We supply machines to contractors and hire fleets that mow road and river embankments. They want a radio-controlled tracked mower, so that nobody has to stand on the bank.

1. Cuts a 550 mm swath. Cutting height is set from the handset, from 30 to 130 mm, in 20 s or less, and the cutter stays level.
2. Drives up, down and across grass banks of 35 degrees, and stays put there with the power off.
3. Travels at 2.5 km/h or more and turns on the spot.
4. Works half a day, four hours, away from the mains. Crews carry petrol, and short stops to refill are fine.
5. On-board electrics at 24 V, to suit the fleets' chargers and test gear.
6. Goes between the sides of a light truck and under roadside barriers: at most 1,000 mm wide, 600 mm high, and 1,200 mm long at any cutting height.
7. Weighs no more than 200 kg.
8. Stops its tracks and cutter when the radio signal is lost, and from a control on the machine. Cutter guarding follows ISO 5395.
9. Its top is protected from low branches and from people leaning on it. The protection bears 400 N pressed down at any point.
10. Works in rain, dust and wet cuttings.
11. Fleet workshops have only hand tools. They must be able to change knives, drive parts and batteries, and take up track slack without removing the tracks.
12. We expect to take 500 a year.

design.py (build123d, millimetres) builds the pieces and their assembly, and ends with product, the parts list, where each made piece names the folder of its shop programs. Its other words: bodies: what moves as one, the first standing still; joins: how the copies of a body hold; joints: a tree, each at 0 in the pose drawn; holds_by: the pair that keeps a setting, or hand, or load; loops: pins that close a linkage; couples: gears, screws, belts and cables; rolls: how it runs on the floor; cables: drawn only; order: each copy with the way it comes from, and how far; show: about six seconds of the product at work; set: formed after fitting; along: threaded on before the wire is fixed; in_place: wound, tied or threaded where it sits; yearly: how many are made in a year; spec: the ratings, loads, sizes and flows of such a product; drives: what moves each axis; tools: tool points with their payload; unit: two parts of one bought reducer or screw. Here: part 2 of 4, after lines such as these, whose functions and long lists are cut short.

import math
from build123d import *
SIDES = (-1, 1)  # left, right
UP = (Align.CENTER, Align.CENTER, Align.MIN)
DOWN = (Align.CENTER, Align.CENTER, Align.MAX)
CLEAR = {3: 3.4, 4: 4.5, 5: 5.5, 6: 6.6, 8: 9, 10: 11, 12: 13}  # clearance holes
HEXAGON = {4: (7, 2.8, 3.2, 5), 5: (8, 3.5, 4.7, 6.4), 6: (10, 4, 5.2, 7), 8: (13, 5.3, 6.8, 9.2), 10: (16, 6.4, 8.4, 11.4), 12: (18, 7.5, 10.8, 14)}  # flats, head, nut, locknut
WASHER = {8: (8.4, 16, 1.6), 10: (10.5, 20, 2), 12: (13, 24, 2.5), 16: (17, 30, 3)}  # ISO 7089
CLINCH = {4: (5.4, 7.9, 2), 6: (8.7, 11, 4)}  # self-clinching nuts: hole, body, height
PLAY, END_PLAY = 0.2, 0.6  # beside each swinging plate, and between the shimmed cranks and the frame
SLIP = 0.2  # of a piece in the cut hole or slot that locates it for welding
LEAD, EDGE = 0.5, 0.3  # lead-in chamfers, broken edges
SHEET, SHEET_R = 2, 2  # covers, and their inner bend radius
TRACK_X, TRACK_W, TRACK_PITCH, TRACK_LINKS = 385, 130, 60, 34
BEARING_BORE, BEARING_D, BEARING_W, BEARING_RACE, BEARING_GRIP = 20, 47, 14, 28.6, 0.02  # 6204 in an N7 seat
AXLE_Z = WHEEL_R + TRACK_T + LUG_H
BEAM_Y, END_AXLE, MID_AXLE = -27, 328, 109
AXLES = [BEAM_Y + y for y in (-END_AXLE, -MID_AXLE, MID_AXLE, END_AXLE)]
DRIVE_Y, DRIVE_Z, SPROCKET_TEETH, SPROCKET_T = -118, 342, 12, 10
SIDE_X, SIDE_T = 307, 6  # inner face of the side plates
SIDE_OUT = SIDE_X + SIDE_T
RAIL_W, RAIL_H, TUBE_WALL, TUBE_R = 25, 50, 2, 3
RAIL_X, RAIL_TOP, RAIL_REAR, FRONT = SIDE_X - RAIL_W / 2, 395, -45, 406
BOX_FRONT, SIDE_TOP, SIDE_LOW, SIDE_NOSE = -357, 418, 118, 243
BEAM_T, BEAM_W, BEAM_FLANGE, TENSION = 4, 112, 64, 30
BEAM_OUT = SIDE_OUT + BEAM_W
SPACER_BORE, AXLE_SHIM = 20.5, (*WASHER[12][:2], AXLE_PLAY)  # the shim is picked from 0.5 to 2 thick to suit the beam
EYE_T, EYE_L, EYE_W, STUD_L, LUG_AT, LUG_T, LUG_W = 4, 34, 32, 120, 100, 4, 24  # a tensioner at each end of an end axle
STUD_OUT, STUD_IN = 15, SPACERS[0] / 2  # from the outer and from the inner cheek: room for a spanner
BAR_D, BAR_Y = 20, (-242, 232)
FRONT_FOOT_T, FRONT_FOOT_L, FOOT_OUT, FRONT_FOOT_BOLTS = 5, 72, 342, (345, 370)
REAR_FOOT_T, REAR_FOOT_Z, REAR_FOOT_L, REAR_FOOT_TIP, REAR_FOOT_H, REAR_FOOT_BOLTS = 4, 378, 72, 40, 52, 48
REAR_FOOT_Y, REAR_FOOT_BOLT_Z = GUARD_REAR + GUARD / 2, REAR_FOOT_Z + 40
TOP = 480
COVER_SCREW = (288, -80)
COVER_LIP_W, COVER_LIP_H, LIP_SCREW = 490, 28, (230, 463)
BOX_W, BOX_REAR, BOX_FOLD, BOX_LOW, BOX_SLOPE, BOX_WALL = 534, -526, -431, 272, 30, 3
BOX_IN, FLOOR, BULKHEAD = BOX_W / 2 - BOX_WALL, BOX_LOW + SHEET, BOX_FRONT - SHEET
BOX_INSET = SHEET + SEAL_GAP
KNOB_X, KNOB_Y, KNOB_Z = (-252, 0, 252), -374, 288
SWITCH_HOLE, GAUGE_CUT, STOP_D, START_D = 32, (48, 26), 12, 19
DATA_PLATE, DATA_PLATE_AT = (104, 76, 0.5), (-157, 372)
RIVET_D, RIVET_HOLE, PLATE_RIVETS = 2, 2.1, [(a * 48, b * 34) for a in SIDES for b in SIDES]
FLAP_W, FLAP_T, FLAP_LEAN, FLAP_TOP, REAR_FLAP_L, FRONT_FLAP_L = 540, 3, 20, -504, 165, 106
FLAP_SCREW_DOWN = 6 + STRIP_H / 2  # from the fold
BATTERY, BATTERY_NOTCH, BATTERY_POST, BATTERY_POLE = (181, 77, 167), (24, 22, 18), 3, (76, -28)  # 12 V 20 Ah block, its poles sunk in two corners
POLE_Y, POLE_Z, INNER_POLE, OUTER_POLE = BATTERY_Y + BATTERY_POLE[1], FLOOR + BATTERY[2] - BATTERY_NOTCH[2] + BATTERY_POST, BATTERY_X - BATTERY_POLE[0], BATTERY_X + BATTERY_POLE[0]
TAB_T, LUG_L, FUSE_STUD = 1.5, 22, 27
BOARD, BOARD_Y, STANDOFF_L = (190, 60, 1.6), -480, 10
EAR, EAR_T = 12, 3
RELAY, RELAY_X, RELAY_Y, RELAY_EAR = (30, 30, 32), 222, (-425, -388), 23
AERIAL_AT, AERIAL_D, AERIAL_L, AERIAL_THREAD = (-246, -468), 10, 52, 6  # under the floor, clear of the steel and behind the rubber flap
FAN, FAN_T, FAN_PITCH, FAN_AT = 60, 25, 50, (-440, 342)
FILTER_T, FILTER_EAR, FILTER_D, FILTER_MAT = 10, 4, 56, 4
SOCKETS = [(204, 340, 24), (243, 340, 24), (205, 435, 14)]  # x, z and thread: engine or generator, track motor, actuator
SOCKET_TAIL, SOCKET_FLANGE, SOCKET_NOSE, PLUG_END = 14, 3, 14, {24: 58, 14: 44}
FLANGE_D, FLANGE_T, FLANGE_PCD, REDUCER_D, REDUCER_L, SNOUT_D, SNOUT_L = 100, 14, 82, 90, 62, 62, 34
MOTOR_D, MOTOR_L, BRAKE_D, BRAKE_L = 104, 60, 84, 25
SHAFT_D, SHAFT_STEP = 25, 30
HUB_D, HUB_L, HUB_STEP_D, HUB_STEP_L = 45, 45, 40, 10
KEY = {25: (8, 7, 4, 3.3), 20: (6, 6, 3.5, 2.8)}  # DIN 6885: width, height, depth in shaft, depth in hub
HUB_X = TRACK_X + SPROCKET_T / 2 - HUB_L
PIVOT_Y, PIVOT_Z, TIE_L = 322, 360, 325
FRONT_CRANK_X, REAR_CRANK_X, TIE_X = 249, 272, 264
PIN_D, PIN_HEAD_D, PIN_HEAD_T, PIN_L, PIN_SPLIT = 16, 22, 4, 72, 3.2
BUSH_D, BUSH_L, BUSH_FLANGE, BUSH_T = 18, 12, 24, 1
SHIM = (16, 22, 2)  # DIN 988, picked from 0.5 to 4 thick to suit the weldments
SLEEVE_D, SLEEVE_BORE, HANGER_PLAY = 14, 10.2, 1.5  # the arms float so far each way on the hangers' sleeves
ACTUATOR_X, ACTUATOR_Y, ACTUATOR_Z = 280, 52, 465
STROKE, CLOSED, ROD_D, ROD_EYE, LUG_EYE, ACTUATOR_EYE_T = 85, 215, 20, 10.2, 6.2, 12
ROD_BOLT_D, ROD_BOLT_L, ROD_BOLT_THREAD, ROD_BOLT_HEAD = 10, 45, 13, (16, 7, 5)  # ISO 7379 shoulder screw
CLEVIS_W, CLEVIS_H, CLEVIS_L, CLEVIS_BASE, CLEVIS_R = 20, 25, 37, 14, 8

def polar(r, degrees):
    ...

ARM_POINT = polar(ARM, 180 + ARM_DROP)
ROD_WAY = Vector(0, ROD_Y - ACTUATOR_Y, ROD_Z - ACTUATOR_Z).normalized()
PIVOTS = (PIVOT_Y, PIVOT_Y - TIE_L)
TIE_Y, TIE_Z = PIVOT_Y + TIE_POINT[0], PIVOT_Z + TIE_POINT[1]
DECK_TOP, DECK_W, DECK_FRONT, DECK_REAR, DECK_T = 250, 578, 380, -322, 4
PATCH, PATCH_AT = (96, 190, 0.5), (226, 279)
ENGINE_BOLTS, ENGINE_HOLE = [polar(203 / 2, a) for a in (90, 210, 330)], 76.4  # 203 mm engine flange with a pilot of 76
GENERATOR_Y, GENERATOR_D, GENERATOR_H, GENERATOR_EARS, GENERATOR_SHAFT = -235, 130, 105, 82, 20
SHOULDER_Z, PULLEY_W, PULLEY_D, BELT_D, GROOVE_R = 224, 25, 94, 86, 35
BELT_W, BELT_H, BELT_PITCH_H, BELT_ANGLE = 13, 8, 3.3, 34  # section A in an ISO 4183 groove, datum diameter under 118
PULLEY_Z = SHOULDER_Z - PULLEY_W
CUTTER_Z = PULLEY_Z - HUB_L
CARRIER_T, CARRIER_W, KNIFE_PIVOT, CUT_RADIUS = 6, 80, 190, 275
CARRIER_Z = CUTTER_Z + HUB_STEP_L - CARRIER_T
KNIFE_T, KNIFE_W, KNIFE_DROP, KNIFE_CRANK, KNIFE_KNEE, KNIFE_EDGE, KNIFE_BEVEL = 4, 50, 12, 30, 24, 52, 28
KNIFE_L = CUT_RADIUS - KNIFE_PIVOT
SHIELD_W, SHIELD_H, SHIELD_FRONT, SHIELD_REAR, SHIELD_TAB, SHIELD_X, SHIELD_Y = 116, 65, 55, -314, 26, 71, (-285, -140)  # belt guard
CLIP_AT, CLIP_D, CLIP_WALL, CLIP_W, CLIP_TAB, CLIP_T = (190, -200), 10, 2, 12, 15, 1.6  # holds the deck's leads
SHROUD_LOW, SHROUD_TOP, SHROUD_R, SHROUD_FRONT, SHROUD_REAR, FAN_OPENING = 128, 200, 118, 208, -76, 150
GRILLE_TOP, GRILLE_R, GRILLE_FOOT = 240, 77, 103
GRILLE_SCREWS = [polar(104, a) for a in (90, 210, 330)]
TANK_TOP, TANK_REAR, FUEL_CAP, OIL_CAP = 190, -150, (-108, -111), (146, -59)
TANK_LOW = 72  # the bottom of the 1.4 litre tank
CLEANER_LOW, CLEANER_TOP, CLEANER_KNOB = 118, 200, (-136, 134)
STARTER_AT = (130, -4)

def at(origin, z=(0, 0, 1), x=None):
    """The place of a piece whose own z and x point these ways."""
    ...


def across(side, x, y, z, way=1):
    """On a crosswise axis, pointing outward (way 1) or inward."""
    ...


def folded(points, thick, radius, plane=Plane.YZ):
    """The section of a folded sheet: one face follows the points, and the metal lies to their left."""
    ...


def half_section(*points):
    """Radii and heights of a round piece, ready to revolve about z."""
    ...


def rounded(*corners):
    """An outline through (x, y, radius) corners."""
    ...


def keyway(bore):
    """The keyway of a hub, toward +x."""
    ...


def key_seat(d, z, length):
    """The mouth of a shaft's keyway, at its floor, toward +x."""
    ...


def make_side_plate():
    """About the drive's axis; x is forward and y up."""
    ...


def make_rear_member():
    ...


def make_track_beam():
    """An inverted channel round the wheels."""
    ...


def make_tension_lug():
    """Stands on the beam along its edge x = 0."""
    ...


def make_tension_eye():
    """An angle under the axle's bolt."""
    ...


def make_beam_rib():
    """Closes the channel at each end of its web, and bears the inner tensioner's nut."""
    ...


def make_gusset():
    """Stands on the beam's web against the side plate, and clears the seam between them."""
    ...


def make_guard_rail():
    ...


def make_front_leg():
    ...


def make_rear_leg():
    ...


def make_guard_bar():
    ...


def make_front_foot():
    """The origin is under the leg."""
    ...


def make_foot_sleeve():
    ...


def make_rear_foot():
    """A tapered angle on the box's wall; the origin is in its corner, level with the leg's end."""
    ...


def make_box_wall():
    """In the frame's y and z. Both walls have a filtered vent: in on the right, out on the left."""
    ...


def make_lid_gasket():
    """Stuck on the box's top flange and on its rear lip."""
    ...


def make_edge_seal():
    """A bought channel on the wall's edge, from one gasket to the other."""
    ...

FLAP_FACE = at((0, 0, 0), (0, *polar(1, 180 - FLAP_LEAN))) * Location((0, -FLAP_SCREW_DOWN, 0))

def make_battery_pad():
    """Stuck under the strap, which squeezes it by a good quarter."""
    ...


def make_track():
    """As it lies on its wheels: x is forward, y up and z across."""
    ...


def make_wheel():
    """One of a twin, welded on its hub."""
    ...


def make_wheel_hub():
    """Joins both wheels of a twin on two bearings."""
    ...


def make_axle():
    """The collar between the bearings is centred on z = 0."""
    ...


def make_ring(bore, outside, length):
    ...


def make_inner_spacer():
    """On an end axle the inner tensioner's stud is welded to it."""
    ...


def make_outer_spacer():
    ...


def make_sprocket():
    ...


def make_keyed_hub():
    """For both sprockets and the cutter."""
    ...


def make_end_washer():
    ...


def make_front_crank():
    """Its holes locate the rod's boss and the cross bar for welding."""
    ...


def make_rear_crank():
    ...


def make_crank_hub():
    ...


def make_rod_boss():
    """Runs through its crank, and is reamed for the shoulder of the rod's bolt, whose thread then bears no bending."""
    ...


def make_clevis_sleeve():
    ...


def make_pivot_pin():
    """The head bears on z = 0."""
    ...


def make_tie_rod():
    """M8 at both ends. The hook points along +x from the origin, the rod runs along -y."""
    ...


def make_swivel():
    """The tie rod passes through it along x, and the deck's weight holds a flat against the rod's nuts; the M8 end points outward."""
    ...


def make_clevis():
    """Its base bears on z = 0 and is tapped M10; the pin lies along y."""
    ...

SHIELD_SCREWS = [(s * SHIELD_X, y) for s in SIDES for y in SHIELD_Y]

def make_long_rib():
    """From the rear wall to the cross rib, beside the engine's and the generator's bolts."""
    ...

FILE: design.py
def make_deck_patch():
    with BuildPart() as patch:
        with BuildSketch():
            RectangleRounded(*PATCH[:2], 1)
        extrude(amount=PATCH[2])
    return patch.part


def groove_half(r):
    """Half the width of the belt's groove at radius r."""
    return BELT_W / 2 + (r - BELT_D / 2 - BELT_PITCH_H) * math.tan(math.radians(BELT_ANGLE / 2))


def make_pulley(bore):
    r, b, w, mid = PULLEY_D / 2, bore / 2, PULLEY_W, PULLEY_W / 2
    with BuildPart() as pulley:
        revolve(half_section((b + LEAD, 0), (r - LEAD, 0), (r, LEAD), (r, mid - groove_half(r)), (GROOVE_R, mid - groove_half(GROOVE_R)), (GROOVE_R, mid + groove_half(GROOVE_R)),
                             (r, mid + groove_half(r)), (r, w - LEAD), (r - LEAD, w), (b + LEAD, w), (b, w - LEAD), (b, LEAD)), Axis.Z)
        extrude(keyway(bore), amount=w, mode=Mode.SUBTRACT)
    return pulley.part


def make_engine_pulley():
    return make_pulley(SHAFT_D)


def make_generator_pulley():
    return make_pulley(GENERATOR_SHAFT)


def make_belt_guard():
    """A tray under the belt with four tabs."""
    half, tab, rim = SHIELD_W / 2, SHIELD_X + 10, SHEET + SHEET_R + 2
    with BuildPart() as guard:
        extrude(folded([(-half, -rim), (-half, -SHIELD_H), (half, -SHIELD_H), (half, -rim)], SHEET, SHEET_R, Plane.XZ.offset(rim - SHIELD_FRONT)), amount=SHIELD_FRONT - SHIELD_REAR - 2 * rim, dir=(0, -1, 0))
        extrude(folded([(SHIELD_REAR, -rim), (SHIELD_REAR, -SHIELD_H), (SHIELD_FRONT, -SHIELD_H), (SHIELD_FRONT, -rim)], SHEET, SHEET_R), amount=half - rim, both=True)
        for y in SHIELD_Y:
            extrude(folded([(-tab, -SHEET), (-half, -SHEET), (-half, -SHIELD_H), (half, -SHIELD_H), (half, -SHEET), (tab, -SHEET)], SHEET, SHEET_R, Plane.XZ.offset(-y)), amount=SHIELD_TAB / 2, both=True)
        with Locations(*SHIELD_SCREWS):
            Cylinder(CLEAR[6] / 2, SHEET, align=DOWN, mode=Mode.SUBTRACT)
        Cylinder(HUB_D / 2 + 3, SHIELD_H, align=DOWN, mode=Mode.SUBTRACT)
    return guard.part


def make_knife_carrier():
    """Tapped M10 for the knives."""
    end, w = KNIFE_PIVOT + 22, KNIFE_W / 2
    with BuildPart() as carrier:
        with BuildSketch():
            add(rounded((-end, -w, 15), (0, -CARRIER_W / 2, 100), (end, -w, 15), (end, w, 15), (0, CARRIER_W / 2, 100), (-end, w, 15)))
            Circle(HUB_STEP_D / 2 + 0.1, mode=Mode.SUBTRACT)
            with Locations((-KNIFE_PIVOT, 0), (KNIFE_PIVOT, 0)):
                Circle(10 / 2, mode=Mode.SUBTRACT)
        extrude(amount=CARRIER_T)
    return carrier.part


def make_knife(sharp=True):
    """Cranked down from its pivot and ground on the leading edge, -y: the engine turns clockwise from above.
    Its tip is an arc about the pivot, so it stays inside the cut's circle however it swings."""
    w, run = KNIFE_W / 2, KNIFE_DROP / math.tan(math.radians(KNIFE_CRANK))
    with BuildPart() as knife:
        extrude(folded([(0, 0), (KNIFE_KNEE, 0), (KNIFE_KNEE + run, -KNIFE_DROP), (KNIFE_L + 1, -KNIFE_DROP)], KNIFE_T, 2 * KNIFE_T, Plane.XZ), amount=w, both=True)
        Cylinder(KNIFE_L, 4 * KNIFE_DROP, mode=Mode.INTERSECT)
        extrude(rounded((0, -w, 0), (0, w, 0), (-20, w, 18), (-20, -w, 18)), amount=KNIFE_T)
        Cylinder(SLEEVE_D / 2 + 0.2, KNIFE_T, align=UP, mode=Mode.SUBTRACT)
        if sharp:
            with BuildSketch(Plane.YZ.offset(KNIFE_EDGE)):
                y, z = polar(4 * KNIFE_T, KNIFE_BEVEL)
                Polygon((y - w, z - KNIFE_DROP), (-w, z - KNIFE_DROP), (-w, -KNIFE_DROP), align=None)
            extrude(amount=KNIFE_L, mode=Mode.SUBTRACT)
    return knife.part


# ---------------------------------------------------------------- bought: engine, origin on its flange

def make_engine_block():
    with BuildPart() as block:
        Cylinder(92, 12, align=UP)
        Cylinder(ENGINE_HOLE / 2 - SLIP, 12, align=DOWN)
        with Locations(*ENGINE_BOLTS):
            Cylinder(14, 22, align=UP)
        extrude(rounded((-88, -74, 40), (88, -74, 40), (88, 84, 30), (-88, 84, 30)), amount=SHROUD_LOW - 8)  # crankcase
        with Locations((0, 0, SHROUD_LOW - 8)):
            Cylinder(SHROUD_R - 8, 8, align=UP)  # the fan's back plate
        with Locations(at((0, 80, 76), (0, 1, 0))):
            Cylinder(40, 110, align=UP)  # cylinder
        with Locations(*[(0, y, 76) for y in range(94, 176, 9)]):
            Box(106, 3, 94)  # fins
        extrude(Plane.XZ.offset(-176) * rounded((-50, 32, 12), (50, 32, 12), (50, 122, 12), (-50, 122, 12)), amount=-26)  # head
        extrude(Plane.XZ.offset(-202) * rounded((-40, 42, 16), (40, 42, 16), (40, 112, 16), (-40, 112, 16)), amount=-22, taper=8)  # valve cover
        with Locations((-75, 184, 84), (55, 184, 84)):
            Cylinder(14, 30, rotation=(0, 90, 0))  # inlet and exhaust
        with Locations((-55, 184, 84)):
            Cylinder(11, 30, rotation=(0, 90, 0))
        with Locations((-112, 172, 62)):
            Box(46, 40, CLEANER_LOW - 62, align=UP)  # carburettor
        with Locations((0, -95, TANK_LOW)):
            Box(120, 80, 6, align=DOWN)  # tank bracket
        with Locations((*OIL_CAP, 30)):
            Cylinder(11, 146, align=UP)  # oil filler
        with Locations((OIL_CAP[0] - 38, OIL_CAP[1], 40)):
            Cylinder(9, 76, rotation=(0, 90, 0))
        with Locations((STARTER_AT[0] - 25, STARTER_AT[1], SHROUD_LOW - 8)):
            Box(64, 50, 8, align=DOWN)  # starter's flange
        Cylinder(SHAFT_STEP / 2 + 0.1, 2 * SHROUD_TOP, mode=Mode.SUBTRACT)
        with Locations(*ENGINE_BOLTS):
            Cylinder(10 / 2, 22, align=UP, mode=Mode.SUBTRACT)
    return block.part


def shroud_plan(inset, z):
    side, nose = SHROUD_R + 2 - inset, SHROUD_FRONT - inset
    with BuildSketch(Plane.XY.offset(z)) as plan:
        with BuildLine():
            for s in SIDES:
                ThreePointArc((s * side, SHROUD_REAR + inset), (s * (side - 7), 66), (s * (80 - inset), nose - 5))
            ThreePointArc((inset - 80, nose - 5), (0, nose), (80 - inset, nose - 5))
            Line((-side, SHROUD_REAR + inset), (side, SHROUD_REAR + inset))
        make_face()
        fillet(plan.vertices().group_by(Axis.Y)[-1], 22 - inset)
        fillet(plan.vertices().group_by(Axis.Y)[0], 12)
    return plan.sketch


def shroud_crown(lift):
    """All above the shroud's top, which falls toward the nose."""
    top = SHROUD_TOP + lift
    with BuildSketch(Plane.YZ) as crown:
        with BuildLine():
            Polyline((SHROUD_FRONT + 20, top - 24), (SHROUD_FRONT + 20, GRILLE_TOP), (-SHROUD_FRONT, GRILLE_TOP), (-SHROUD_FRONT, top), (SHROUD_R - 20, top))
            TangentArc((SHROUD_R - 20, top), (SHROUD_FRONT + 20, top - 24), tangent=(1, 0))
        make_face()
    return crown.sketch


def make_engine_shroud():
    with BuildPart() as shroud:
        extrude(shroud_plan(0, SHROUD_LOW), amount=SHROUD_TOP - SHROUD_LOW + 10)
        extrude(shroud_crown(-5), amount=2 * SHROUD_R, both=True, mode=Mode.SUBTRACT)
        fillet([e for e in shroud.edges() if e.bounding_box().min.Z > SHROUD_LOW + 20 and abs(e.length - 2 * SHROUD_R) > 12], 9)
        for half, apex, lift in ((78, 192, -2.5), (66, 150, 0)):  # two pointed steps ahead of the grille
            with BuildPart(mode=Mode.PRIVATE) as step:
                with BuildSketch(Plane.XY.offset(SHROUD_TOP - 30)):
                    with BuildLine():
                        for s in SIDES:
                            ThreePointArc((s * (half + 12), 50), (s * half * 0.68, apex * 0.55 + 28), (0, apex))
                        Line((-half - 12, 50), (half + 12, 50))
                    make_face()
                extrude(amount=40)
                extrude(shroud_crown(lift), amount=2 * SHROUD_R, both=True, mode=Mode.SUBTRACT)
            add(step.part)
        revolve(half_section((0, SHROUD_LOW), (SHROUD_R, SHROUD_LOW), (SHROUD_R, SHROUD_TOP - 6), (SHROUD_R - 4, SHROUD_TOP), (0, SHROUD_TOP)), Axis.Z)
        with Locations((0, 0, SHROUD_LOW)):
            Cylinder(SHROUD_R - 12, SHROUD_TOP - SHROUD_LOW - 4, align=UP, mode=Mode.SUBTRACT)
            Cylinder(FAN_OPENING / 2, SHROUD_TOP, align=UP, mode=Mode.SUBTRACT)
        with Locations((0, SHROUD_FRONT / 2 + 20, SHROUD_LOW)):
            Box(130, 140, 40, align=UP, mode=Mode.SUBTRACT)  # duct to the cylinder
        with Locations(*[Location((s * (106 - 1.5 * k), 66 + 11 * k, SHROUD_TOP - 8), (0, 0, -s * 30)) for s in SIDES for k in range(3)]):
            Box(20, 3, 10, align=UP, mode=Mode.SUBTRACT)  # gills
    return shroud.part


def make_engine_grille():
    base, top, r, foot = SHROUD_TOP, GRILLE_TOP, GRILLE_R, GRILLE_FOOT
    with BuildSketch(Plane.XY.offset(top)) as slots:
        with GridLocations(10, 0, 11, 1):
            Rectangle(5, r, align=(Align.CENTER, Align.MAX))
        Polygon((0, -5), polar(2 * r, 212), polar(2 * r, 270), polar(2 * r, 328), align=None, mode=Mode.INTERSECT)
        Circle(r - 8, mode=Mode.INTERSECT)
        Circle(37, mode=Mode.SUBTRACT)
    with BuildPart() as grille:
        revolve(half_section((0, top), (r - 2, top), (r + 2, top - 3), (foot, base + 5), (foot + 8, base + 4), (foot + 9, base), (foot - 1, base), (r - 1, top - 4), (0, top - 4)), Axis.Z)
        for a in (0, 120, 240):
            extrude(slots.sketch.rotate(Axis.Z, a), amount=-6, mode=Mode.SUBTRACT)
        for row in range(4):
            radius, z = r + 7 + 4.6 * row, top - 11 - 6.3 * row
            with Locations(*[Rot(0, 0, 60 * k + a) * Location((radius - 1, 0, z - 1), (0, -36, 0)) for k in range(6) for a in (-15, 0, 15)]):
                Box(12, radius * 0.22, 4.6, mode=Mode.SUBTRACT)
        with BuildSketch(*[Plane.XZ.rotated((0, 0, 30 + 60 * k)) for k in range(6)]):  # a raised rib between each two fields
            Polygon((r, top - 3), (r + 3, top - 1), (foot - 4, base + 13), (foot - 6, base + 12), align=None)
        extrude(amount=7, both=True)
        with Locations((0, 0, top)):
            Cylinder(31, 0.8, align=UP)
        with Locations(*[(*polar(104, 30 + 60 * k), base) for k in range(6)]):
            Cylinder(8, 7, align=UP)
        with Locations(*[(*p, base + 7) for p in GRILLE_SCREWS]):
            Cylinder(6, 10, align=UP, mode=Mode.SUBTRACT)
        with Locations(*[(*polar(104, 30 + 120 * k), base) for k in range(3)]):
            Cylinder(4, 7, align=UP, mode=Mode.SUBTRACT)
    return grille.part


def make_engine_grille_nut():
    with BuildPart() as nut:
        with BuildSketch():
            RegularPolygon(4, 6, major_radius=False)
        extrude(amount=4)
        Cylinder(5.5, 1, align=UP)
        Cylinder(2.5, 7, align=UP)
    return nut.part


def make_engine_crankshaft():
    """With its flywheel, fan and starter cup. The end is 25 mm, keyed, tapped 3/8-24 UNF."""
    shoulder, end = SHOULDER_Z - DECK_TOP, CUTTER_Z + 3 - DECK_TOP
    with BuildPart() as crank:
        revolve(half_section((0, end), (SHAFT_D / 2 - 1, end), (SHAFT_D / 2 - 0.015, end + 1), (SHAFT_D / 2 - 0.015, shoulder), (SHAFT_STEP / 2, shoulder), (SHAFT_STEP / 2, SHROUD_LOW + 0.2), (88, SHROUD_LOW + 0.2),
                             (88, 158), (36, 158), (36, 206), (33, 206), (33, 172), (10, 172), (10, 184), (0, 184)), Axis.Z)
        with BuildSketch(Plane.XY.offset(158)):
            with PolarLocations(70, 20):
                Rectangle(34, 2.5, rotation=28)
        extrude(amount=32)
        extrude(key_seat(SHAFT_D, PULLEY_Z - 5 - DECK_TOP, 50), amount=5, mode=Mode.SUBTRACT)
        with Locations((0, 0, end)):
            Cylinder(9.525 / 2, 34, align=UP, mode=Mode.SUBTRACT)
    return crank.part


def make_engine_tank():
    plan = rounded((-140, -80, 14), (-140, TANK_REAR + 6, 26), (0, TANK_REAR, 600), (147, TANK_REAR + 6, 26), (147, -80, 14))
    with BuildPart() as tank:
        with BuildSketch(Plane.XY.offset(TANK_LOW)) as outline:
            add(plan)
            Circle(SHROUD_R + 1, mode=Mode.SUBTRACT)
            fillet(outline.vertices().filter_by(lambda v: abs(math.hypot(v.X, v.Y) - SHROUD_R - 1) < 0.01), 14)
        extrude(amount=TANK_TOP - TANK_LOW)
        fillet(tank.faces().sort_by(Axis.Z)[-1].edges() + tank.faces().sort_by(Axis.Z)[0].edges(), 8)
        with BuildSketch(Plane.XY.offset(TANK_TOP - 30)):  # the welded seam
            offset(plan, 2)
            Circle(SHROUD_R + 1, mode=Mode.SUBTRACT)
        extrude(amount=3)
        with Locations((*FUEL_CAP, TANK_TOP - 12)):
            Cone(31, 27, 18, align=UP)
            Cylinder(21, 26, align=UP)
    return tank.part


def make_cap(radius, height, lobes, depth):
    """A screw cap or knob with a scalloped rim."""
    with BuildPart() as cap:
        with BuildSketch():
            Circle(radius)
            scoop = radius * 2 / lobes + 1
            with PolarLocations(radius + scoop - depth, lobes):
                Circle(scoop, mode=Mode.SUBTRACT)
        extrude(amount=height)
        revolve(half_section((radius - 4, height), (radius + 1, height - 3), (radius + 1, height)), Axis.Z, mode=Mode.SUBTRACT)
    return cap.part


def make_engine_fuel_cap():
    with BuildPart() as cap:
        add(make_cap(31, 20, 8, 3))
        with Locations((0, 0, 20)):
            Cylinder(18, 1.2, align=UP)
    return cap.part


def make_engine_oil_cap():
    return make_cap(20, 16, 14, 1.5)


def make_engine_cleaner_knob():
    with BuildPart() as knob:
        add(make_cap(20, 14, 6, 4))
    return knob.part


def make_engine_air_cleaner():
    with BuildPart() as cleaner:
        plan = rounded((-176, 56, 28), (-120, 56, 14), (-108, 130, 200), (-88, 200, 12), (-164, 200, 28), (-176, 130, 200))
        extrude(Pos(0, 0, CLEANER_LOW) * plan, amount=CLEANER_TOP - CLEANER_LOW)
        fillet(cleaner.faces().sort_by(Axis.Z)[-1].edges(), 10)
        with BuildSketch(Plane.XY.offset(CLEANER_LOW)):
            offset(plan, 2.5)
        extrude(amount=8)
        with Locations((*CLEANER_KNOB, CLEANER_TOP)):
            Cylinder(9, 4, align=UP)
        with BuildLine() as hose:  # crankcase breather
            FilletPolyline((-143, 62, 178), (-143, 30, 178), (-132, 26, 80), (-88.5, 26, 80), radius=14)
        with BuildSketch(Plane(hose.wire() @ 0, z_dir=hose.wire() % 0)):
            Circle(5)
        sweep(path=hose.wire())
    return cleaner.part


def make_engine_muffler():
    with BuildPart() as muffler:
        with Locations((70, 164, 36)):
            Box(94, 134, SHROUD_LOW - 37, align=(Align.MIN, Align.CENTER, Align.MIN))
        fillet(muffler.edges(), 16)
        with Locations((136, 164, SHROUD_LOW - 1)):
            Box(22, 84, 1.5, align=DOWN, mode=Mode.SUBTRACT)
        with Locations(*[(164, y, SHROUD_LOW - 18) for y in range(112, 150, 9)]):
            Box(14, 3, 36, mode=Mode.SUBTRACT)  # the guard's louvres
        with Locations((120, 231, 70)):
            Cylinder(11, 24, rotation=(90, 0, 0))
            Cylinder(9.5, 24, rotation=(90, 0, 0), mode=Mode.SUBTRACT)
    return muffler.part


def make_engine_starter():
    with BuildPart() as starter:
        with Locations((*STARTER_AT, SHROUD_LOW - 16)):
            Cylinder(30, 84, align=DOWN)
        fillet(starter.edges().sort_by(Axis.Z)[0], 6)
        with Locations((STARTER_AT[0] + 32, STARTER_AT[1], 60)):
            Cylinder(4, 14, rotation=(0, 90, 0))  # terminal
    return starter.part


# ---------------------------------------------------------------- bought: drives

def make_generator_case():
    r = GENERATOR_D / 2
    with BuildPart() as case:
        with BuildSketch():
            SlotCenterToCenter(2 * GENERATOR_EARS, 30)
            Circle(r)
        extrude(amount=14)
        revolve(half_section((0, -8), (20, -8), (20, 0), (r - 3, 0), (r - 3, 26), (r, 26), (r, GENERATOR_H - 22), (r - 3, GENERATOR_H - 22), (r - 3, GENERATOR_H - 4), (r - 7, GENERATOR_H), (0, GENERATOR_H)), Axis.Z)
        revolve(half_section((0, -8), (12.6, -8), (12.6, 20), (40, 20), (40, GENERATOR_H - 14), (0, GENERATOR_H - 14)), Axis.Z, mode=Mode.SUBTRACT)
        with BuildSketch(Plane.XY.offset(GENERATOR_H)):
            with PolarLocations(38, 18):
                Rectangle(30, 4)
        extrude(amount=-14, mode=Mode.SUBTRACT)
        with Locations((-GENERATOR_EARS, 0), (GENERATOR_EARS, 0)):
            Cylinder(10 / 2, 14, align=UP, mode=Mode.SUBTRACT)
    return case.part


def make_generator_rotor():
    shoulder, end, r = SHOULDER_Z - DECK_TOP, PULLEY_Z + 1 - DECK_TOP, GENERATOR_SHAFT / 2 - 0.01
    with BuildPart() as rotor:
        revolve(half_section((0, end), (r - 0.5, end), (r, end + 0.5), (r, shoulder), (12.5, shoulder), (12.5, 20.2), (39.5, 20.2), (39.5, GENERATOR_H - 14.2), (0, GENERATOR_H - 14.2)), Axis.Z)
        extrude(key_seat(GENERATOR_SHAFT, shoulder - 12, 20), amount=5, mode=Mode.SUBTRACT)
        with Locations((0, 0, end)):
            Cylinder(10 / 2, 24, align=UP, mode=Mode.SUBTRACT)
    return rotor.part


def make_belt():
    r, low = BELT_D / 2, BELT_PITCH_H - BELT_H
    with BuildPart() as belt:
        with BuildLine() as line:
            Line((r, 0), (r, GENERATOR_Y))
            ThreePointArc((r, GENERATOR_Y), (0, GENERATOR_Y - r), (-r, GENERATOR_Y))
            Line((-r, GENERATOR_Y), (-r, 0))
            ThreePointArc((-r, 0), (0, r), (r, 0))
        sweep(half_section((r + BELT_PITCH_H, -BELT_W / 2), (r + BELT_PITCH_H, BELT_W / 2), (r + low, groove_half(r + low)), (r + low, -groove_half(r + low))), path=line.wire())
    return belt.part


MOTOR_END = -REDUCER_L - MOTOR_L
FLANGE_BOLTS = [polar(FLANGE_PCD / 2, 45 + 90 * k) for k in range(4)]
HUB_SEAT = HUB_X - SIDE_X


def make_reducer_case():
    """With the output's two bearings and lip seal in its snout."""
    r, bore = REDUCER_D / 2, SHAFT_STEP / 2 + 0.1
    with BuildPart() as case:
        revolve(half_section((bore, SNOUT_L), (SNOUT_D / 2 - 1, SNOUT_L), (SNOUT_D / 2, SNOUT_L - 1), (SNOUT_D / 2, 0), (FLANGE_D / 2, 0), (FLANGE_D / 2, -FLANGE_T), (r, -FLANGE_T), (r, -REDUCER_L),
                             (6.1, -REDUCER_L), (6.1, 4 - REDUCER_L), (35, 4 - REDUCER_L), (35, -16), (bore, -16)), Axis.Z)
        with Locations(*FLANGE_BOLTS):
            Cylinder(8 / 2, FLANGE_T - 1, align=DOWN, mode=Mode.SUBTRACT)
    return case.part


def make_reducer_output():
    """Planet carrier and output shaft."""
    r, end = SHAFT_D / 2 - 0.015, HUB_SEAT + HUB_L - 1
    with BuildPart() as shaft:
        revolve(half_section((0, -42), (34, -42), (34, -16.2), (SHAFT_STEP / 2, -16.2), (SHAFT_STEP / 2, HUB_SEAT), (r, HUB_SEAT), (r, end - 1), (r - 1, end), (0, end)), Axis.Z)
        extrude(key_seat(SHAFT_D, HUB_SEAT + HUB_L / 2, 40), amount=5, mode=Mode.SUBTRACT)
        with Locations((0, 0, end)):
            Cylinder(10 / 2, 24, align=DOWN, mode=Mode.SUBTRACT)
    return shaft.part


def make_motor_housing():
    r = MOTOR_D / 2
    with BuildPart() as housing:
        revolve(half_section((6.1, -REDUCER_L), (r - 2, -REDUCER_L), (r, -REDUCER_L - 2), (r, MOTOR_END + 2), (r - 2, MOTOR_END), (6.1, MOTOR_END), (6.1, MOTOR_END + 6), (r - 4, MOTOR_END + 6), (r - 4, -REDUCER_L - 6), (6.1, -REDUCER_L - 6)), Axis.Z)
    return housing.part


def make_motor_stator():
    """Twelve wound teeth, with the Hall sensors."""
    with BuildPart() as stator:
        with BuildSketch(Plane.XY.offset(MOTOR_END + 10)):
            Circle(MOTOR_D / 2 - 4)
            Circle(28, mode=Mode.SUBTRACT)
            with PolarLocations(34, 12):
                Rectangle(16, 3, mode=Mode.SUBTRACT)
        extrude(amount=MOTOR_L - 20)
    return stator.part


def make_motor_rotor():
    """Magnets on a shaft that ends in the sun pinion and the brake's disc."""
    a, b, disc = MOTOR_END + 6.2, -REDUCER_L - 6.2, MOTOR_END - 4
    with BuildPart() as rotor:
        revolve(half_section((0, disc - 3), (32, disc - 3), (32, disc), (6, disc), (6, a), (10, a), (10, a + 4), (27.4, a + 4), (27.4, b - 4), (10, b - 4), (10, b), (6, b), (6, -42.5), (0, -42.5)), Axis.Z)
    return rotor.part


def make_motor_brake():
    r = BRAKE_D / 2
    with BuildPart() as brake:
        revolve(half_section((34, MOTOR_END), (r, MOTOR_END), (r, MOTOR_END - BRAKE_L + 3), (r - 3, MOTOR_END - BRAKE_L), (0, MOTOR_END - BRAKE_L), (0, MOTOR_END - 7.3), (34, MOTOR_END - 7.3)), Axis.Z)
    return brake.part


CASE_LOW, CASE_TOP, CASE_H, MOTOR_OFF = 17, 41, 40, 37  # the actuator's gear case, from the rear pin
TUBE_END, WIPER_L, CAN_D, CAN_L = 186, 16, 38, 70


def actuator_tube(inset):
    return rounded((inset - 20, inset - 16, 7), (16 - inset, inset - 16, 13), (16 - inset, 16 - inset, 13), (inset - 20, 16 - inset, 7))


def make_actuator_wiper():
    with BuildPart() as wiper:
        extrude(actuator_tube(1), amount=WIPER_L / 2)
        Cylinder(14, WIPER_L, align=UP)
        Cylinder(ROD_D / 2 + 0.1, WIPER_L, align=UP, mode=Mode.SUBTRACT)
    return wiper.part


def make_cable_tie():
    """Round the right actuator's tube and motor."""
    with BuildPart() as tie:
        with BuildSketch() as band:
            add(rounded((-20, -16, 7), (MOTOR_OFF, -CAN_D / 2, 0), (MOTOR_OFF, CAN_D / 2, 0), (-20, 16, 7)))
            with Locations((MOTOR_OFF, 0)):
                Circle(CAN_D / 2)
            bundle = offset(amount=0.1, mode=Mode.PRIVATE)
            offset(amount=1.3)
            with Locations((MOTOR_OFF + CAN_D / 2 + 2.5, 0)):
                Rectangle(4.5, 6)
            add(bundle, mode=Mode.SUBTRACT)
        extrude(amount=3.6)
    return tie.part


def make_actuator_housing():
    """About the rear pin, which lies along y; the rod points along z, and the motor lies toward +x."""
    with BuildPart() as housing:
        extrude(Plane.XY.offset(CASE_LOW) * rounded((-21, -CASE_H / 2, 9), (MOTOR_OFF + 20, -CASE_H / 2, 19.5), (MOTOR_OFF + 20, CASE_H / 2, 19.5), (-21, CASE_H / 2, 9)), amount=CASE_TOP - CASE_LOW)
        fillet(housing.faces().sort_by(Axis.Z)[0].edges(), 2)
        extrude(Plane.XY.offset(CASE_TOP) * actuator_tube(0), amount=TUBE_END - CASE_TOP)
        extrude(Plane.XZ * rounded((-10, CASE_LOW, 0), (-10, -10, 9), (10, -10, 9), (10, CASE_LOW, 0)), amount=ACTUATOR_EYE_T / 2, both=True)
        Cylinder(LUG_EYE / 2, CASE_H, rotation=(90, 0, 0), mode=Mode.SUBTRACT)
        with Locations((0, 0, CASE_TOP)):
            Cylinder(ROD_D / 2 + 0.1, CLOSED, align=UP, mode=Mode.SUBTRACT)
        with Locations((MOTOR_OFF + 14, 0, CASE_LOW), (-14, -13, CASE_LOW), (-14, 13, CASE_LOW)):
            Cylinder(3, 3, align=UP, mode=Mode.SUBTRACT)  # the case's screws
            with Locations((0, 0, 0.6)):
                Cylinder(2.5, 2.4, align=UP)
                Box(3.4, 0.8, 1.2, align=UP, mode=Mode.SUBTRACT)
        with Locations(*[at((4, s * 15, CASE_TOP + 5), (0, s, 0)) for s in SIDES]):
            Cylinder(2.5, 2.4, align=UP)  # the end switches' screw
            with Locations((0, 0, 2.4)):
                Box(3.4, 0.8, 1, align=DOWN, mode=Mode.SUBTRACT)
    return housing.part


def make_actuator_motor():
    with BuildPart() as motor:
        Cylinder(CAN_D / 2, CAN_L, align=UP)
        fillet(motor.edges().sort_by(Axis.Z)[-1], 2.5)
        Cylinder(CAN_D / 2 + 0.6, 6, align=UP)
        Cylinder(6, CAN_L + 2, align=UP)
        with Locations((0, 0, CAN_L - 6)):
            add(make_ring(CAN_D - 1, CAN_D + 1, 0.6), mode=Mode.SUBTRACT)  # the end cap's seam
    return motor.part


def make_actuator_rod():
    """About its eye, which lies along x."""
    with BuildPart() as rod:
        with Locations((0, 0, 10)):
            Cylinder(ROD_D / 2, CLOSED + 10 - CASE_TOP, align=DOWN)
        chamfer(rod.edges().sort_by(Axis.Z)[-1], 1.5)
        Cylinder(ROD_EYE / 2, ROD_D, rotation=(0, 90, 0), mode=Mode.SUBTRACT)
    return rod.part

# ---------------------------------------------------------------- bought: electrics

def make_battery():
    with BuildPart() as battery:
        Box(*BATTERY, align=UP)
        fillet(battery.edges(), 3)
        with Locations(*[(s * (BATTERY[0] - BATTERY_NOTCH[0]) / 2, (BATTERY_NOTCH[1] - BATTERY[1]) / 2, BATTERY[2]) for s in SIDES]):
            Box(*BATTERY_NOTCH, align=DOWN, mode=Mode.SUBTRACT)
        with Locations(*[(s * BATTERY_POLE[0], BATTERY_POLE[1], POLE_Z - FLOOR) for s in SIDES]):
            Cylinder(6, BATTERY_POST, align=DOWN)
            Cylinder(5 / 2, 12, align=DOWN, mode=Mode.SUBTRACT)
    return battery.part


def make_fuse():
    """Sits on the battery's pole by its tab."""
    with BuildPart() as fuse:
        Box(18, 12, TAB_T, align=UP)
        with Locations((FUSE_STUD - 6, 0, -2)):
            Box(24, 14, 8, align=UP)
        with Locations((FUSE_STUD, 0, 6)):
            Cylinder(2.5, 7, align=UP)
        Cylinder(CLEAR[5] / 2, 4, mode=Mode.SUBTRACT)
    return fuse.part


def make_battery_link():
    with BuildPart() as link:
        with BuildSketch():
            SlotCenterToCenter(2 * INNER_POLE, 12)
            with Locations((-INNER_POLE, 0), (INNER_POLE, 0)):
                Circle(CLEAR[5] / 2, mode=Mode.SUBTRACT)
        extrude(amount=TAB_T)
    return link.part


def make_cable_lug():
    """Its barrel points along -x."""
    with BuildPart() as lug:
        with BuildSketch():
            with Locations((-5, 0)):
                SlotCenterToCenter(10, 10)
            Circle(CLEAR[5] / 2, mode=Mode.SUBTRACT)
        extrude(amount=TAB_T)
        with Locations(at((-9, 0, 3.5), (-1, 0, 0))):
            Cylinder(3.5, LUG_L - 9, align=UP)
    return lug.part


def make_finned_module(length, width, height):
    """A potted module in a finned case with two ears."""
    with BuildPart() as module:
        with BuildSketch():
            RectangleRounded(length, width, 4)
            with GridLocations(length - EAR, 0, 2, 1):
                Circle(CLEAR[4] / 2, mode=Mode.SUBTRACT)
        extrude(amount=EAR_T)
        Box(length - 2 * EAR, width, height, align=UP)
        with Locations(*[(0, -width / 2 + 4 + 6 * k, height) for k in range(int(width / 9))]):
            Box(length, 3.5, 8, align=DOWN, mode=Mode.SUBTRACT)
    return module.part


def make_relay():
    with BuildPart() as relay:
        Box(*RELAY, align=UP)
        fillet(relay.edges().filter_by(Axis.Z), 2)
        with Locations((RELAY_EAR - 4, 0)):
            Box(20, 14, EAR_T, align=UP)
        with Locations((RELAY_EAR, 0)):
            Cylinder(CLEAR[4] / 2, EAR_T, align=UP, mode=Mode.SUBTRACT)
        with Locations((-8, -8, RELAY[2]), (-8, 8, RELAY[2])):
            Cylinder(3, 8, align=UP)  # contacts
        with Locations((8, -6, RELAY[2]), (8, 6, RELAY[2])):
            Box(6.3, 0.8, 8, align=UP)  # coil
    return relay.part


def make_case(size):
    """The receiver, or the fuse box with its cap."""
    with BuildPart() as case:
        Box(*size, align=UP)
        fillet(case.edges().filter_by(Axis.Z), 2)
    return case.part


def make_aerial():
    """A rubber stub on a bulkhead thread."""
    r = AERIAL_D / 2
    with BuildPart() as aerial:
        revolve(half_section((0, -9), (AERIAL_THREAD / 2, -9), (AERIAL_THREAD / 2, 0), (r, 0), (r, 14), (r - 1.5, AERIAL_L - 2), (r - 3, AERIAL_L), (0, AERIAL_L)), Axis.Z)
    return aerial.part


def make_vent_grille():
    """Louvres that shed water downward, -y, over a pocket for the mat."""
    r = FILTER_D / 2
    with BuildPart() as grille:
        with BuildSketch():
            RectangleRounded(FAN, FAN, 4)
            with GridLocations(FAN_PITCH, FAN_PITCH, 2, 2):
                Circle(CLEAR[4] / 2, mode=Mode.SUBTRACT)
        extrude(amount=FILTER_EAR)
        Cylinder(r + 1.5, FILTER_T, align=UP)
        Cylinder(r, FILTER_MAT, align=UP, mode=Mode.SUBTRACT)
        for y in range(-18, 19, 9):
            with Locations(Location((0, y, (FILTER_MAT + FILTER_T) / 2), (35, 0, 0))):
                Box(2 * math.sqrt(r * r - (abs(y) + 6) ** 2), 5, FILTER_T + 2, mode=Mode.SUBTRACT)
    return grille.part


def make_vent_mat():
    with BuildPart() as mat:
        Cylinder(FILTER_D / 2, FILTER_MAT, align=UP)
    return mat.part


def make_fan_frame():
    with BuildPart() as frame:
        with BuildSketch(Plane.XY, Plane.XY.offset(FAN_T - 4)):
            RectangleRounded(FAN, FAN, 4)
        extrude(amount=4)
        Cylinder(FAN / 2 - 0.2, FAN_T, align=UP)
        with GridLocations(FAN_PITCH, FAN_PITCH, 2, 2):
            Cylinder(4.5, FAN_T, align=UP)  # closed corners bear the screws
        Cylinder(FAN / 2 - 1.5, FAN_T, align=UP, mode=Mode.SUBTRACT)
        Cylinder(15.5, 3, align=UP)
        with PolarLocations(22, 3):
            Box(14, 4, 3, align=UP)
        with GridLocations(FAN_PITCH, FAN_PITCH, 2, 2):
            Cylinder(4.3 / 2, FAN_T, align=UP, mode=Mode.SUBTRACT)
    return frame.part


def make_fan_rotor():
    with BuildPart() as rotor:
        with Locations((0, 0, 3.05)):
            Cylinder(15.5, FAN_T - 4, align=UP)
        with Locations(*[Rot(0, 0, 360 / 7 * k) * Location((19.5, 0, FAN_T / 2 + 1), (50, 0, 0)) for k in range(7)]):
            Box(14, 20, 1)
    return rotor.part


def make_switch_body():
    with BuildPart() as body:
        revolve(half_section((0, -25), (SWITCH_HOLE / 2, -25), (SWITCH_HOLE / 2, 0), (21.5, 0), (21.5, 2), (20, 4), (6.1, 4), (6.1, -7), (9.1, -7), (9.1, -10), (0, -10)), Axis.Z)
        with Locations((-9, 0, -25), (9, 0, -25)):
            Cylinder(3, 12, align=DOWN)
    return body.part


def make_switch_knob():
    with BuildPart() as knob:
        revolve(half_section((0, -9.9), (9, -9.9), (9, -7.1), (6, -7.1), (6, 4.1), (17.5, 4.1), (17, 9), (15.5, 11), (0, 11)), Axis.Z)
        with BuildSketch(Plane.XY.offset(11)):  # the grip
            SlotOverall(30, 14, rotation=60)
        extrude(amount=9, taper=8)
        fillet(knob.faces().sort_by(Axis.Z)[-1].edges(), 2)
    return knob.part


def make_gauge():
    with BuildPart() as gauge:
        with BuildSketch():
            RectangleRounded(GAUGE_CUT[0] + 6, GAUGE_CUT[1] + 5, 2)
        extrude(amount=2.5)
        with BuildSketch(Plane.XY.offset(2.5)):
            Rectangle(GAUGE_CUT[0] - 6, GAUGE_CUT[1] - 6)
        extrude(amount=-0.6, mode=Mode.SUBTRACT)
        Box(*GAUGE_CUT, 20, align=DOWN)
        for s in SIDES:  # spring catches behind the panel
            with BuildSketch(Plane.XZ):
                Polygon(*[(s * GAUGE_CUT[0] / 2, -SHEET - 0.05), (s * GAUGE_CUT[0] / 2, -9), (s * (GAUGE_CUT[0] / 2 + 0.8), -SHEET - 0.05)][::s], align=None)
            extrude(amount=5, both=True)
    return gauge.part


BUTTONS = {STOP_D: (14, 1.5, 9, 12, 18), START_D: (22, 2, 14.5, 16, 30)}  # head, its height, button, thread, depth
BUTTON_TRAVEL, TAG_L = 1.5, 6


def make_button_body(d):
    head, high, button, thread, depth = BUTTONS[d]
    with BuildPart() as body:
        revolve(half_section((0, -depth), (d / 2 - 1, -depth), (d / 2 - 1, -thread), (d / 2, -thread), (d / 2, 0), (head / 2, 0), (head / 2, high - 0.8), (head / 2 - 0.8, high),
                             (button / 2 + 0.1, high), (button / 2 + 0.1, -2), (button / 2 + 0.7, -2), (button / 2 + 0.7, -3 - BUTTON_TRAVEL), (0, -3 - BUTTON_TRAVEL)), Axis.Z)
        with Locations((-d / 4, 0, -depth), (d / 4, 0, -depth)):
            Box(0.5, 2.8, TAG_L, align=DOWN)
    return body.part


def make_button_cap(d):
    with BuildPart() as cap:
        with Locations((0, 0, -3)):
            Cylinder(BUTTONS[d][2] / 2, BUTTONS[d][1] + 3.3, align=UP)
            Cylinder(BUTTONS[d][2] / 2 + 0.6, 0.98, align=UP)  # retaining collar
        fillet(cap.edges().sort_by(Axis.Z)[-1], 0.3)
    return cap.part


def make_socket(d):
    """A sealed bulkhead socket with a keyway."""
    r, top = d / 2, SOCKET_FLANGE + SOCKET_NOSE
    with BuildPart() as socket:
        revolve(half_section((0, -SOCKET_TAIL), (r, -SOCKET_TAIL), (r, 0), (r + 4, 0), (r + 4, SOCKET_FLANGE), (r, SOCKET_FLANGE), (r, top), (r - 2.5, top), (r - 3, top - LEAD), (r - 3, SOCKET_FLANGE + 2), (0, SOCKET_FLANGE + 2)), Axis.Z)
        with Locations((0, r - 3, top)):
            Box(2.4, 2.6, SOCKET_NOSE - 2, align=DOWN, mode=Mode.SUBTRACT)
    return socket.part


def make_plug(d):
    r, low, top, end = d / 2, SOCKET_FLANGE + 3, SOCKET_FLANGE + SOCKET_NOSE, PLUG_END[d]
    with BuildPart() as plug:
        revolve(half_section((0, low), (r - 3.6, low), (r - 3.1, low + LEAD), (r - 3.1, top), (r, top), (r, low), (r + 3.5, low), (r + 3.5, top + 6), (r + 1, top + 6), (r + 1, end - 12), (r - 2, end), (0, end)), Axis.Z)
        with Locations((0, r - 3, top)):
            Box(2, 2, top - low - 1, align=DOWN)
    return plug.part


def make_cable_clip():
    """A rubber-lined P-clip about its screw."""
    r = CLIP_D / 2 + CLIP_WALL
    with BuildPart() as clip:
        with BuildSketch():
            add(rounded((-CLIP_TAB, -CLIP_W / 2, 0), (7, -CLIP_W / 2, 5), (7, CLIP_W / 2, 5), (-CLIP_TAB, CLIP_W / 2, 0)))
            Circle(CLEAR[6] / 2, mode=Mode.SUBTRACT)
        extrude(amount=CLIP_T)
        with BuildSketch(Plane.XZ):
            with Locations((-CLIP_TAB, r + 0.2)):
                Circle(r)
                Circle(CLIP_D / 2, mode=Mode.SUBTRACT)
        extrude(amount=CLIP_W / 2, both=True)
    return clip.part


# ---------------------------------------------------------------- bought: fasteners

def make_nut(d, flats=None, height=None):
    with BuildPart() as nut:
        with BuildSketch():
            RegularPolygon((flats or HEXAGON[d][0]) / 2, 6, major_radius=False)
            Circle(d / 2, mode=Mode.SUBTRACT)
        extrude(amount=height or HEXAGON[d][2])
    return nut.part


def make_locknut(d):
    flats, _, nut, height = HEXAGON[d]
    with BuildPart() as locknut:
        add(make_nut(d))
        revolve(half_section((d / 2, nut), (flats * 0.47, nut), (flats * 0.4, height), (d / 2, height)), Axis.Z)
    return locknut.part


def shank(d, length):
    return half_section((0, 0), (0, -length), (d / 2 - 0.5, -length), (d / 2, 0.5 - length), (d / 2, 0))


def make_hex_bolt(d, length, size=None):
    flats, head = size or HEXAGON[d][:2]
    with BuildPart() as bolt:
        with BuildSketch():
            RegularPolygon(flats / 2, 6, major_radius=False)
        extrude(amount=head)
        revolve(half_section((flats / 2 - 0.1, head), (flats, head * 0.4), (flats, head)), Axis.Z, mode=Mode.SUBTRACT)
        revolve(shank(d, length), Axis.Z)
    return bolt.part


def make_cap_screw(d, length):
    head, key = {6: (10, 5), 8: (13, 6)}[d]
    with BuildPart() as screw:
        revolve(half_section((0, 0), (head / 2, 0), (head / 2, d * 0.9), (head / 2 - d * 0.1, d), (0, d)), Axis.Z)
        with BuildSketch(Plane.XY.offset(d)):
            RegularPolygon(key / 2, 6, major_radius=False)
        extrude(amount=-d * 0.55, mode=Mode.SUBTRACT)
        revolve(shank(d, length), Axis.Z)
    return screw.part


def make_rod_bolt():
    head, high, key = ROD_BOLT_HEAD
    r, end = ROD_BOLT_D / 2 - 0.015, -ROD_BOLT_L - ROD_BOLT_THREAD
    with BuildPart() as screw:
        revolve(half_section((0, end), (3.5, end), (4, end + LEAD), (4, -ROD_BOLT_L), (r, -ROD_BOLT_L), (r, 0), (head / 2, 0), (head / 2, high - 0.8), (head / 2 - 0.8, high), (0, high)), Axis.Z)
        with BuildSketch(Plane.XY.offset(high)):
            RegularPolygon(key / 2, 6, major_radius=False)
        extrude(amount=-4, mode=Mode.SUBTRACT)
    return screw.part


def make_tube_plug():
    """The head bears on z = 0."""
    head, rib = BAR_D / 2, BAR_D / 2 - TUBE_WALL + 0.3
    with BuildPart() as end:
        revolve(half_section((0, 1.5), (head - 1, 1.5), (head, 0.5), (head, 0), (rib - 1.8, 0), (rib - 1.8, -11), (rib - 3, -11), (rib - 3, 0), (0, 0)), Axis.Z)
        for z in (-3, -6, -9):
            revolve(half_section((rib - 2, z), (rib, z), (rib, z - 0.5), (rib - 2, z - 1.2)), Axis.Z)
    return end.part


def make_rivet():
    """As set, through the data plate and the lid."""
    r, head, high, grip = RIVET_D / 2, 0.875 * RIVET_D, 0.6 * RIVET_D, DATA_PLATE[2] + SHEET
    with BuildPart() as rivet:
        with BuildSketch(Plane.XZ):
            with BuildLine():
                Polyline((head, 0), (r, 0), (r, -grip), (head, -grip))
                TangentArc((0, -grip - high), (head, -grip), tangent=(1, 0))
                TangentArc((0, high), (head, 0), tangent=(1, 0))
                Line((0, high), (0, -grip - high))
            make_face()
        revolve(axis=Axis.Z)
    return rivet.part


def make_pan_screw(d, length):
    head, high = {3: (5.6, 2.4), 4: (8, 3.1)}[d]
    with BuildPart() as screw:
        revolve(half_section((0, 0), (head / 2, 0), (head / 2, high * 0.45), (head * 0.3, high), (0, high)), Axis.Z)
        with Locations((0, 0, high), Location((0, 0, high), (0, 0, 90))):
            Box(head / 2, d / 5, high / 2, align=DOWN, mode=Mode.SUBTRACT)
        revolve(shank(d, length), Axis.Z)
    return screw.part


def make_stud():
    with BuildPart() as stud:
        revolve(shank(8, STUD_L), Axis.Z)
    return stud.part


def make_clinch_nut(d):
    hole, body, height = CLINCH[d]
    with BuildPart() as nut:
        revolve(half_section((d / 2, -0.9), (hole / 2, -0.9), (hole / 2, 0), (body / 2, 0), (body / 2, height), (d / 2, height)), Axis.Z)
    return nut.part


def make_bush():
    r, bore, low = BUSH_D / 2, PIN_D / 2, BUSH_T - BUSH_L
    with BuildPart() as bush:
        revolve(half_section((bore, low), (r - 0.4, low), (r, low + 0.8), (r, 0), (BUSH_FLANGE / 2, 0), (BUSH_FLANGE / 2, BUSH_T), (bore, BUSH_T)), Axis.Z)
    return bush.part


def make_key(d, length):
    width, height, _, _ = KEY[d]
    with BuildPart() as key:
        with BuildSketch():
            SlotOverall(length, width)
        extrude(amount=height)
    return key.part


def make_clevis_pin():
    with BuildPart() as pin:
        revolve(half_section((0, -30), (2.2, -30), (3, -28), (3, 0), (5, 0), (5, 1), (4, 2), (0, 2)), Axis.Z)
        with Locations(at((0, 0, -CLEVIS_SPLIT), (1, 0, 0))):
            Cylinder(1.6 / 2, 10, mode=Mode.SUBTRACT)
    return pin.part


CLEVIS_SPLIT = 26.8  # ISO 2341 B 6 x 30
LARGE_SPLIT_PIN, SMALL_SPLIT_PIN = (2.9, 25, 5.6, 3.2, PIN_D), (1.35, 12, 2.7, 2.5, 6)


def make_split_pin(d, length, eye_d, extra, pin):
    """ISO 1234, opened behind a pin that lies along y through the origin."""
    gap, turn, bend, top, root = 0.01 * d, math.radians(75), 0.6 * d, pin / 2 - 0.05 * d, pin / 2 + 0.1
    r, h = (eye_d - d) / 2 + gap, eye_d / 2
    r_foot = (h * h + gap * gap - r * r) / (2 * (r - gap))
    x, z = (r_foot + gap) * r / (r_foot + r), top + r_foot * h / (r_foot + r)
    with BuildPart() as split_pin:
        for side, leg_l in ((1, length + extra), (-1, length)):
            with BuildSketch(Plane.XY.offset(top)) as section:  # half-round wire, the flat inside
                Circle(d / 2)
                with Locations((side * (gap - d), 0)):
                    Rectangle(2 * d, 2 * d, mode=Mode.SUBTRACT)
            bent, tail = (side * (gap + bend - bend * math.cos(turn)), -root - bend * math.sin(turn)), leg_l - pin - bend * turn
            with BuildLine(Plane.XZ) as leg:
                Line((side * gap, top), (side * gap, -root))
                TangentArc((side * gap, -root), bent, tangent=(0, -1))
                Line(bent, (bent[0] + side * tail * math.sin(turn), bent[1] - tail * math.cos(turn)))
            sweep(section.sketch, path=leg.line)
        with BuildLine(Plane.XZ) as eye_line:
            foot = TangentArc((-gap, top), (-x, z), tangent=(0, 1))
            eye = TangentArc((-x, z), (x, z), tangent=foot % 1)
            TangentArc((x, z), (gap, top), tangent=eye % 1)
        sweep(section.sketch, path=eye_line.line)
    return split_pin.part


def make_star_knob():
    with BuildPart() as knob:
        with BuildSketch(Plane.XY.offset(9)) as star:
            Circle(16)
            with PolarLocations(19, 6):
                Circle(5.5, mode=Mode.SUBTRACT)
            fillet(star.vertices(), 2)
        extrude(amount=10)
        revolve(half_section((0, 0), (7, 0), (7, 9), (10, 9), (10, 20), (8, 21), (0, 21)), Axis.Z)
        revolve(shank(6, 12), Axis.Z)
    return knob.part


# ---------------------------------------------------------------- places: left before right, rear before front, inner before outer

def along(z):
    return Location((0, 0, z))


def turned(side):
    """Half a turn about z for the left side."""
    return Rot(0, 0, 90 - 90 * side)


DOWNWARD, FORWARD, REARWARD = (0, 0, -1), (0, 1, 0), (0, -1, 0)
TWINS = [(s, y) for s in SIDES for y in AXLES]
END_TWINS = [(s, y, 1 if y < BEAM_Y else -1) for s, y in TWINS if abs(y - BEAM_Y) == END_AXLE]  # and the way to the beam's middle
HUBS = [across(s, TRACK_X, y, AXLE_Z, way) for s, y in TWINS for way in SIDES]
INNER_STUDS = [at((s * (SIDE_OUT + BEAM_T + STUD_IN), y, AXLE_Z), (0, -way, 0), (0, 0, 1)) for s, y, way in END_TWINS]
AXLE_WASHERS = [place for s, y in TWINS for place in (across(s, SIDE_OUT, y, AXLE_Z, -1), across(s, BEAM_OUT + EYE_T * (abs(y - BEAM_Y) == END_AXLE), y, AXLE_Z))]
GEARMOTORS = [across(s, SIDE_X, DRIVE_Y, DRIVE_Z) for s in SIDES]
CRANKS = [(s, y) for s in SIDES for y in PIVOTS[::-1]]
HANGERS = [(s, x, y + ARM_POINT[0]) for s in SIDES for x, y in ((REAR_CRANK_X, PIVOTS[1]), (FRONT_CRANK_X, PIVOTS[0]))]  # x: the arm's inner face
SWIVELS = [across(s, TIE_X, TIE_Y - TIE_L, TIE_Z) for s in SIDES]
CLEVISES = [at((s * (SIDE_X - PLAY), ACTUATOR_Y, ACTUATOR_Z), (s, 0, 0), ROD_WAY) for s in SIDES]
ACTUATORS = [at((s * ACTUATOR_X, ACTUATOR_Y, ACTUATOR_Z), ROD_WAY, (-s, 0, 0)) for s in SIDES]
ROD_UP = Vector(0, -ROD_WAY.Z, ROD_WAY.Y)
CLEVIS_PINS = [at((s * ACTUATOR_X, ACTUATOR_Y, ACTUATOR_Z), ROD_UP) * along(CLEVIS_H / 2) for s in SIDES]
ENGINE, GENERATOR = Location((0, 0, DECK_TOP)), Location((0, GENERATOR_Y, DECK_TOP))
KNIVES = [turned(s) * Location((KNIFE_PIVOT, 0, CARRIER_Z)) for s in SIDES]
END_WASHERS = [*[g * along(HUB_SEAT + HUB_L) for g in GEARMOTORS], at((0, GENERATOR_Y, PULLEY_Z), DOWNWARD), at((0, 0, CUTTER_Z), DOWNWARD)]
FLAPS = [Location((0, FLAP_TOP, BOX_LOW)) * FLAP_FACE, at((0, DECK_FRONT, DECK_TOP - FLAP_SCREW_DOWN), FORWARD, (-1, 0, 0))]
KNOBS = [*[Location((x, KNOB_Y, TOP)) for x in KNOB_X], *[at((x, BOX_REAR, KNOB_Z), REARWARD) for x in KNOB_X]]
COVER_SCREWS = [Location((s * COVER_SCREW[0], COVER_SCREW[1], TOP)) for s in SIDES]
LIP_SCREWS = [at((s * LIP_SCREW[0], BULKHEAD, LIP_SCREW[1]), REARWARD) for s in SIDES]
FRONT_FOOT_SCREWS = [at((s * RAIL_X, y, RAIL_TOP - RAIL_H), DOWNWARD) for s in SIDES for y in FRONT_FOOT_BOLTS]
REAR_FOOT_SCREWS = [across(s, BOX_W / 2 + REAR_FOOT_T, REAR_FOOT_Y + e * REAR_FOOT_BOLTS / 2, REAR_FOOT_BOLT_Z) for s in SIDES for e in SIDES]
SOCKET_PLACES = {size: [at((s * x, BOX_FRONT, z), FORWARD) for s in SIDES for x, z, d in SOCKETS if d == size] for size in PLUG_END}
POWER, LIFT = PLUG_END  # the sockets' two sizes
PLATE = at((DATA_PLATE_AT[0], BOX_REAR, DATA_PLATE_AT[1]), REARWARD)
RIVETS = [PLATE * Location((*p, DATA_PLATE[2])) for p in PLATE_RIVETS]
GASKETS = [Location((0, KNOB_Y, TOP - BOX_INSET)), at((0, BOX_REAR + BOX_INSET, KNOB_Z), REARWARD, (-1, 0, 0))]
AERIAL = at((*AERIAL_AT, BOX_LOW), DOWNWARD)
VENTS = [at((s * BOX_W / 2, *FAN_AT), (s, 0, 0), (0, s, 0)) for s in SIDES]
FAN_PLACE = across(1, BOX_IN - FAN_T, *FAN_AT)
VENT_SCREWS, FAN_SCREWS = ([vent * Location((a * FAN_PITCH / 2, b * FAN_PITCH / 2, FILTER_EAR)) for a in SIDES for b in SIDES] for vent in VENTS)
POLES = [Location((x, POLE_Y, POLE_Z)) for x in (-OUTER_POLE, -INNER_POLE, INNER_POLE, OUTER_POLE)]
BOARD_Z = BOX_LOW + STANDOFF_L


def behind(place, grip):
    """The far end of a screw's grip, facing away from its head."""
    return place * along(-grip) * Rot(180, 0, 0)


def keyed(shaft, d, z):
    """In the keyway of a shaft."""
    return shaft * at((d / 2 - KEY[d][2], 0, z), (1, 0, 0), (0, 0, 1))


if __name__ == "__main__":
    washer = {d: make_ring(*size) for d, size in WASHER.items()}
    locknut = {d: make_locknut(d) for d in (4, 6, 8, 10)}
    wall_socket, lead_plug = {d: make_socket(d) for d in PLUG_END}, {d: make_plug(d) for d in PLUG_END}
    socket_nut = {d: make_nut(d, d + 6, 5) for d in PLUG_END}
    rear_member, beam_rib, gusset, wheel_hub, long_rib = make_rear_member(), make_beam_rib(), make_gusset(), make_wheel_hub(), make_long_rib()
    shim, axle_shim, rod_bolt, tube_plug = make_ring(*SHIM), make_ring(*AXLE_SHIM), make_rod_bolt(), make_tube_plug()
    gasket, edge_seal, vent_grille, vent_mat, rivet = make_lid_gasket(), make_edge_seal(), make_vent_grille(), make_vent_mat(), make_rivet()
    nut, clinch_nut, small_clinch_nut = make_nut(8), make_clinch_nut(6), make_clinch_nut(4)
    foot_sleeve, pad, clip = make_foot_sleeve(), make_battery_pad(), make_cable_clip()
    side_plate, beam, lug, eye, stud, box_wall = make_side_plate(), make_track_beam(), make_tension_lug(), make_tension_eye(), make_stud(), make_box_wall()
    guard_rail, front_leg, rear_leg, guard_bar, front_foot, rear_foot = make_guard_rail(), make_front_leg(), make_rear_leg(), make_guard_bar(), make_front_foot(), make_rear_foot()
    track, wheel, axle, inner_spacer, outer_spacer = make_track(), make_wheel(), make_axle(), make_inner_spacer(), make_outer_spacer()
    inner_ring, outer_ring = make_ring(BEARING_BORE, BEARING_RACE, BEARING_W), make_ring(BEARING_RACE, BEARING_D, BEARING_W)
    reducer, output, housing, stator, rotor, brake = make_reducer_case(), make_reducer_output(), make_motor_housing(), make_motor_stator(), make_motor_rotor(), make_motor_brake()
    sprocket, hub, drive_key, end_washer = make_sprocket(), make_keyed_hub(), make_key(SHAFT_D, 40), make_end_washer()
    front_crank, rear_crank, crank_hub, boss, bush, pin = make_front_crank(), make_rear_crank(), make_crank_hub(), make_rod_boss(), make_bush(), make_pivot_pin()
    tie_rod, swivel, clevis, clevis_sleeve, clevis_pin = make_tie_rod(), make_swivel(), make_clevis(), make_clevis_sleeve(), make_clevis_pin()
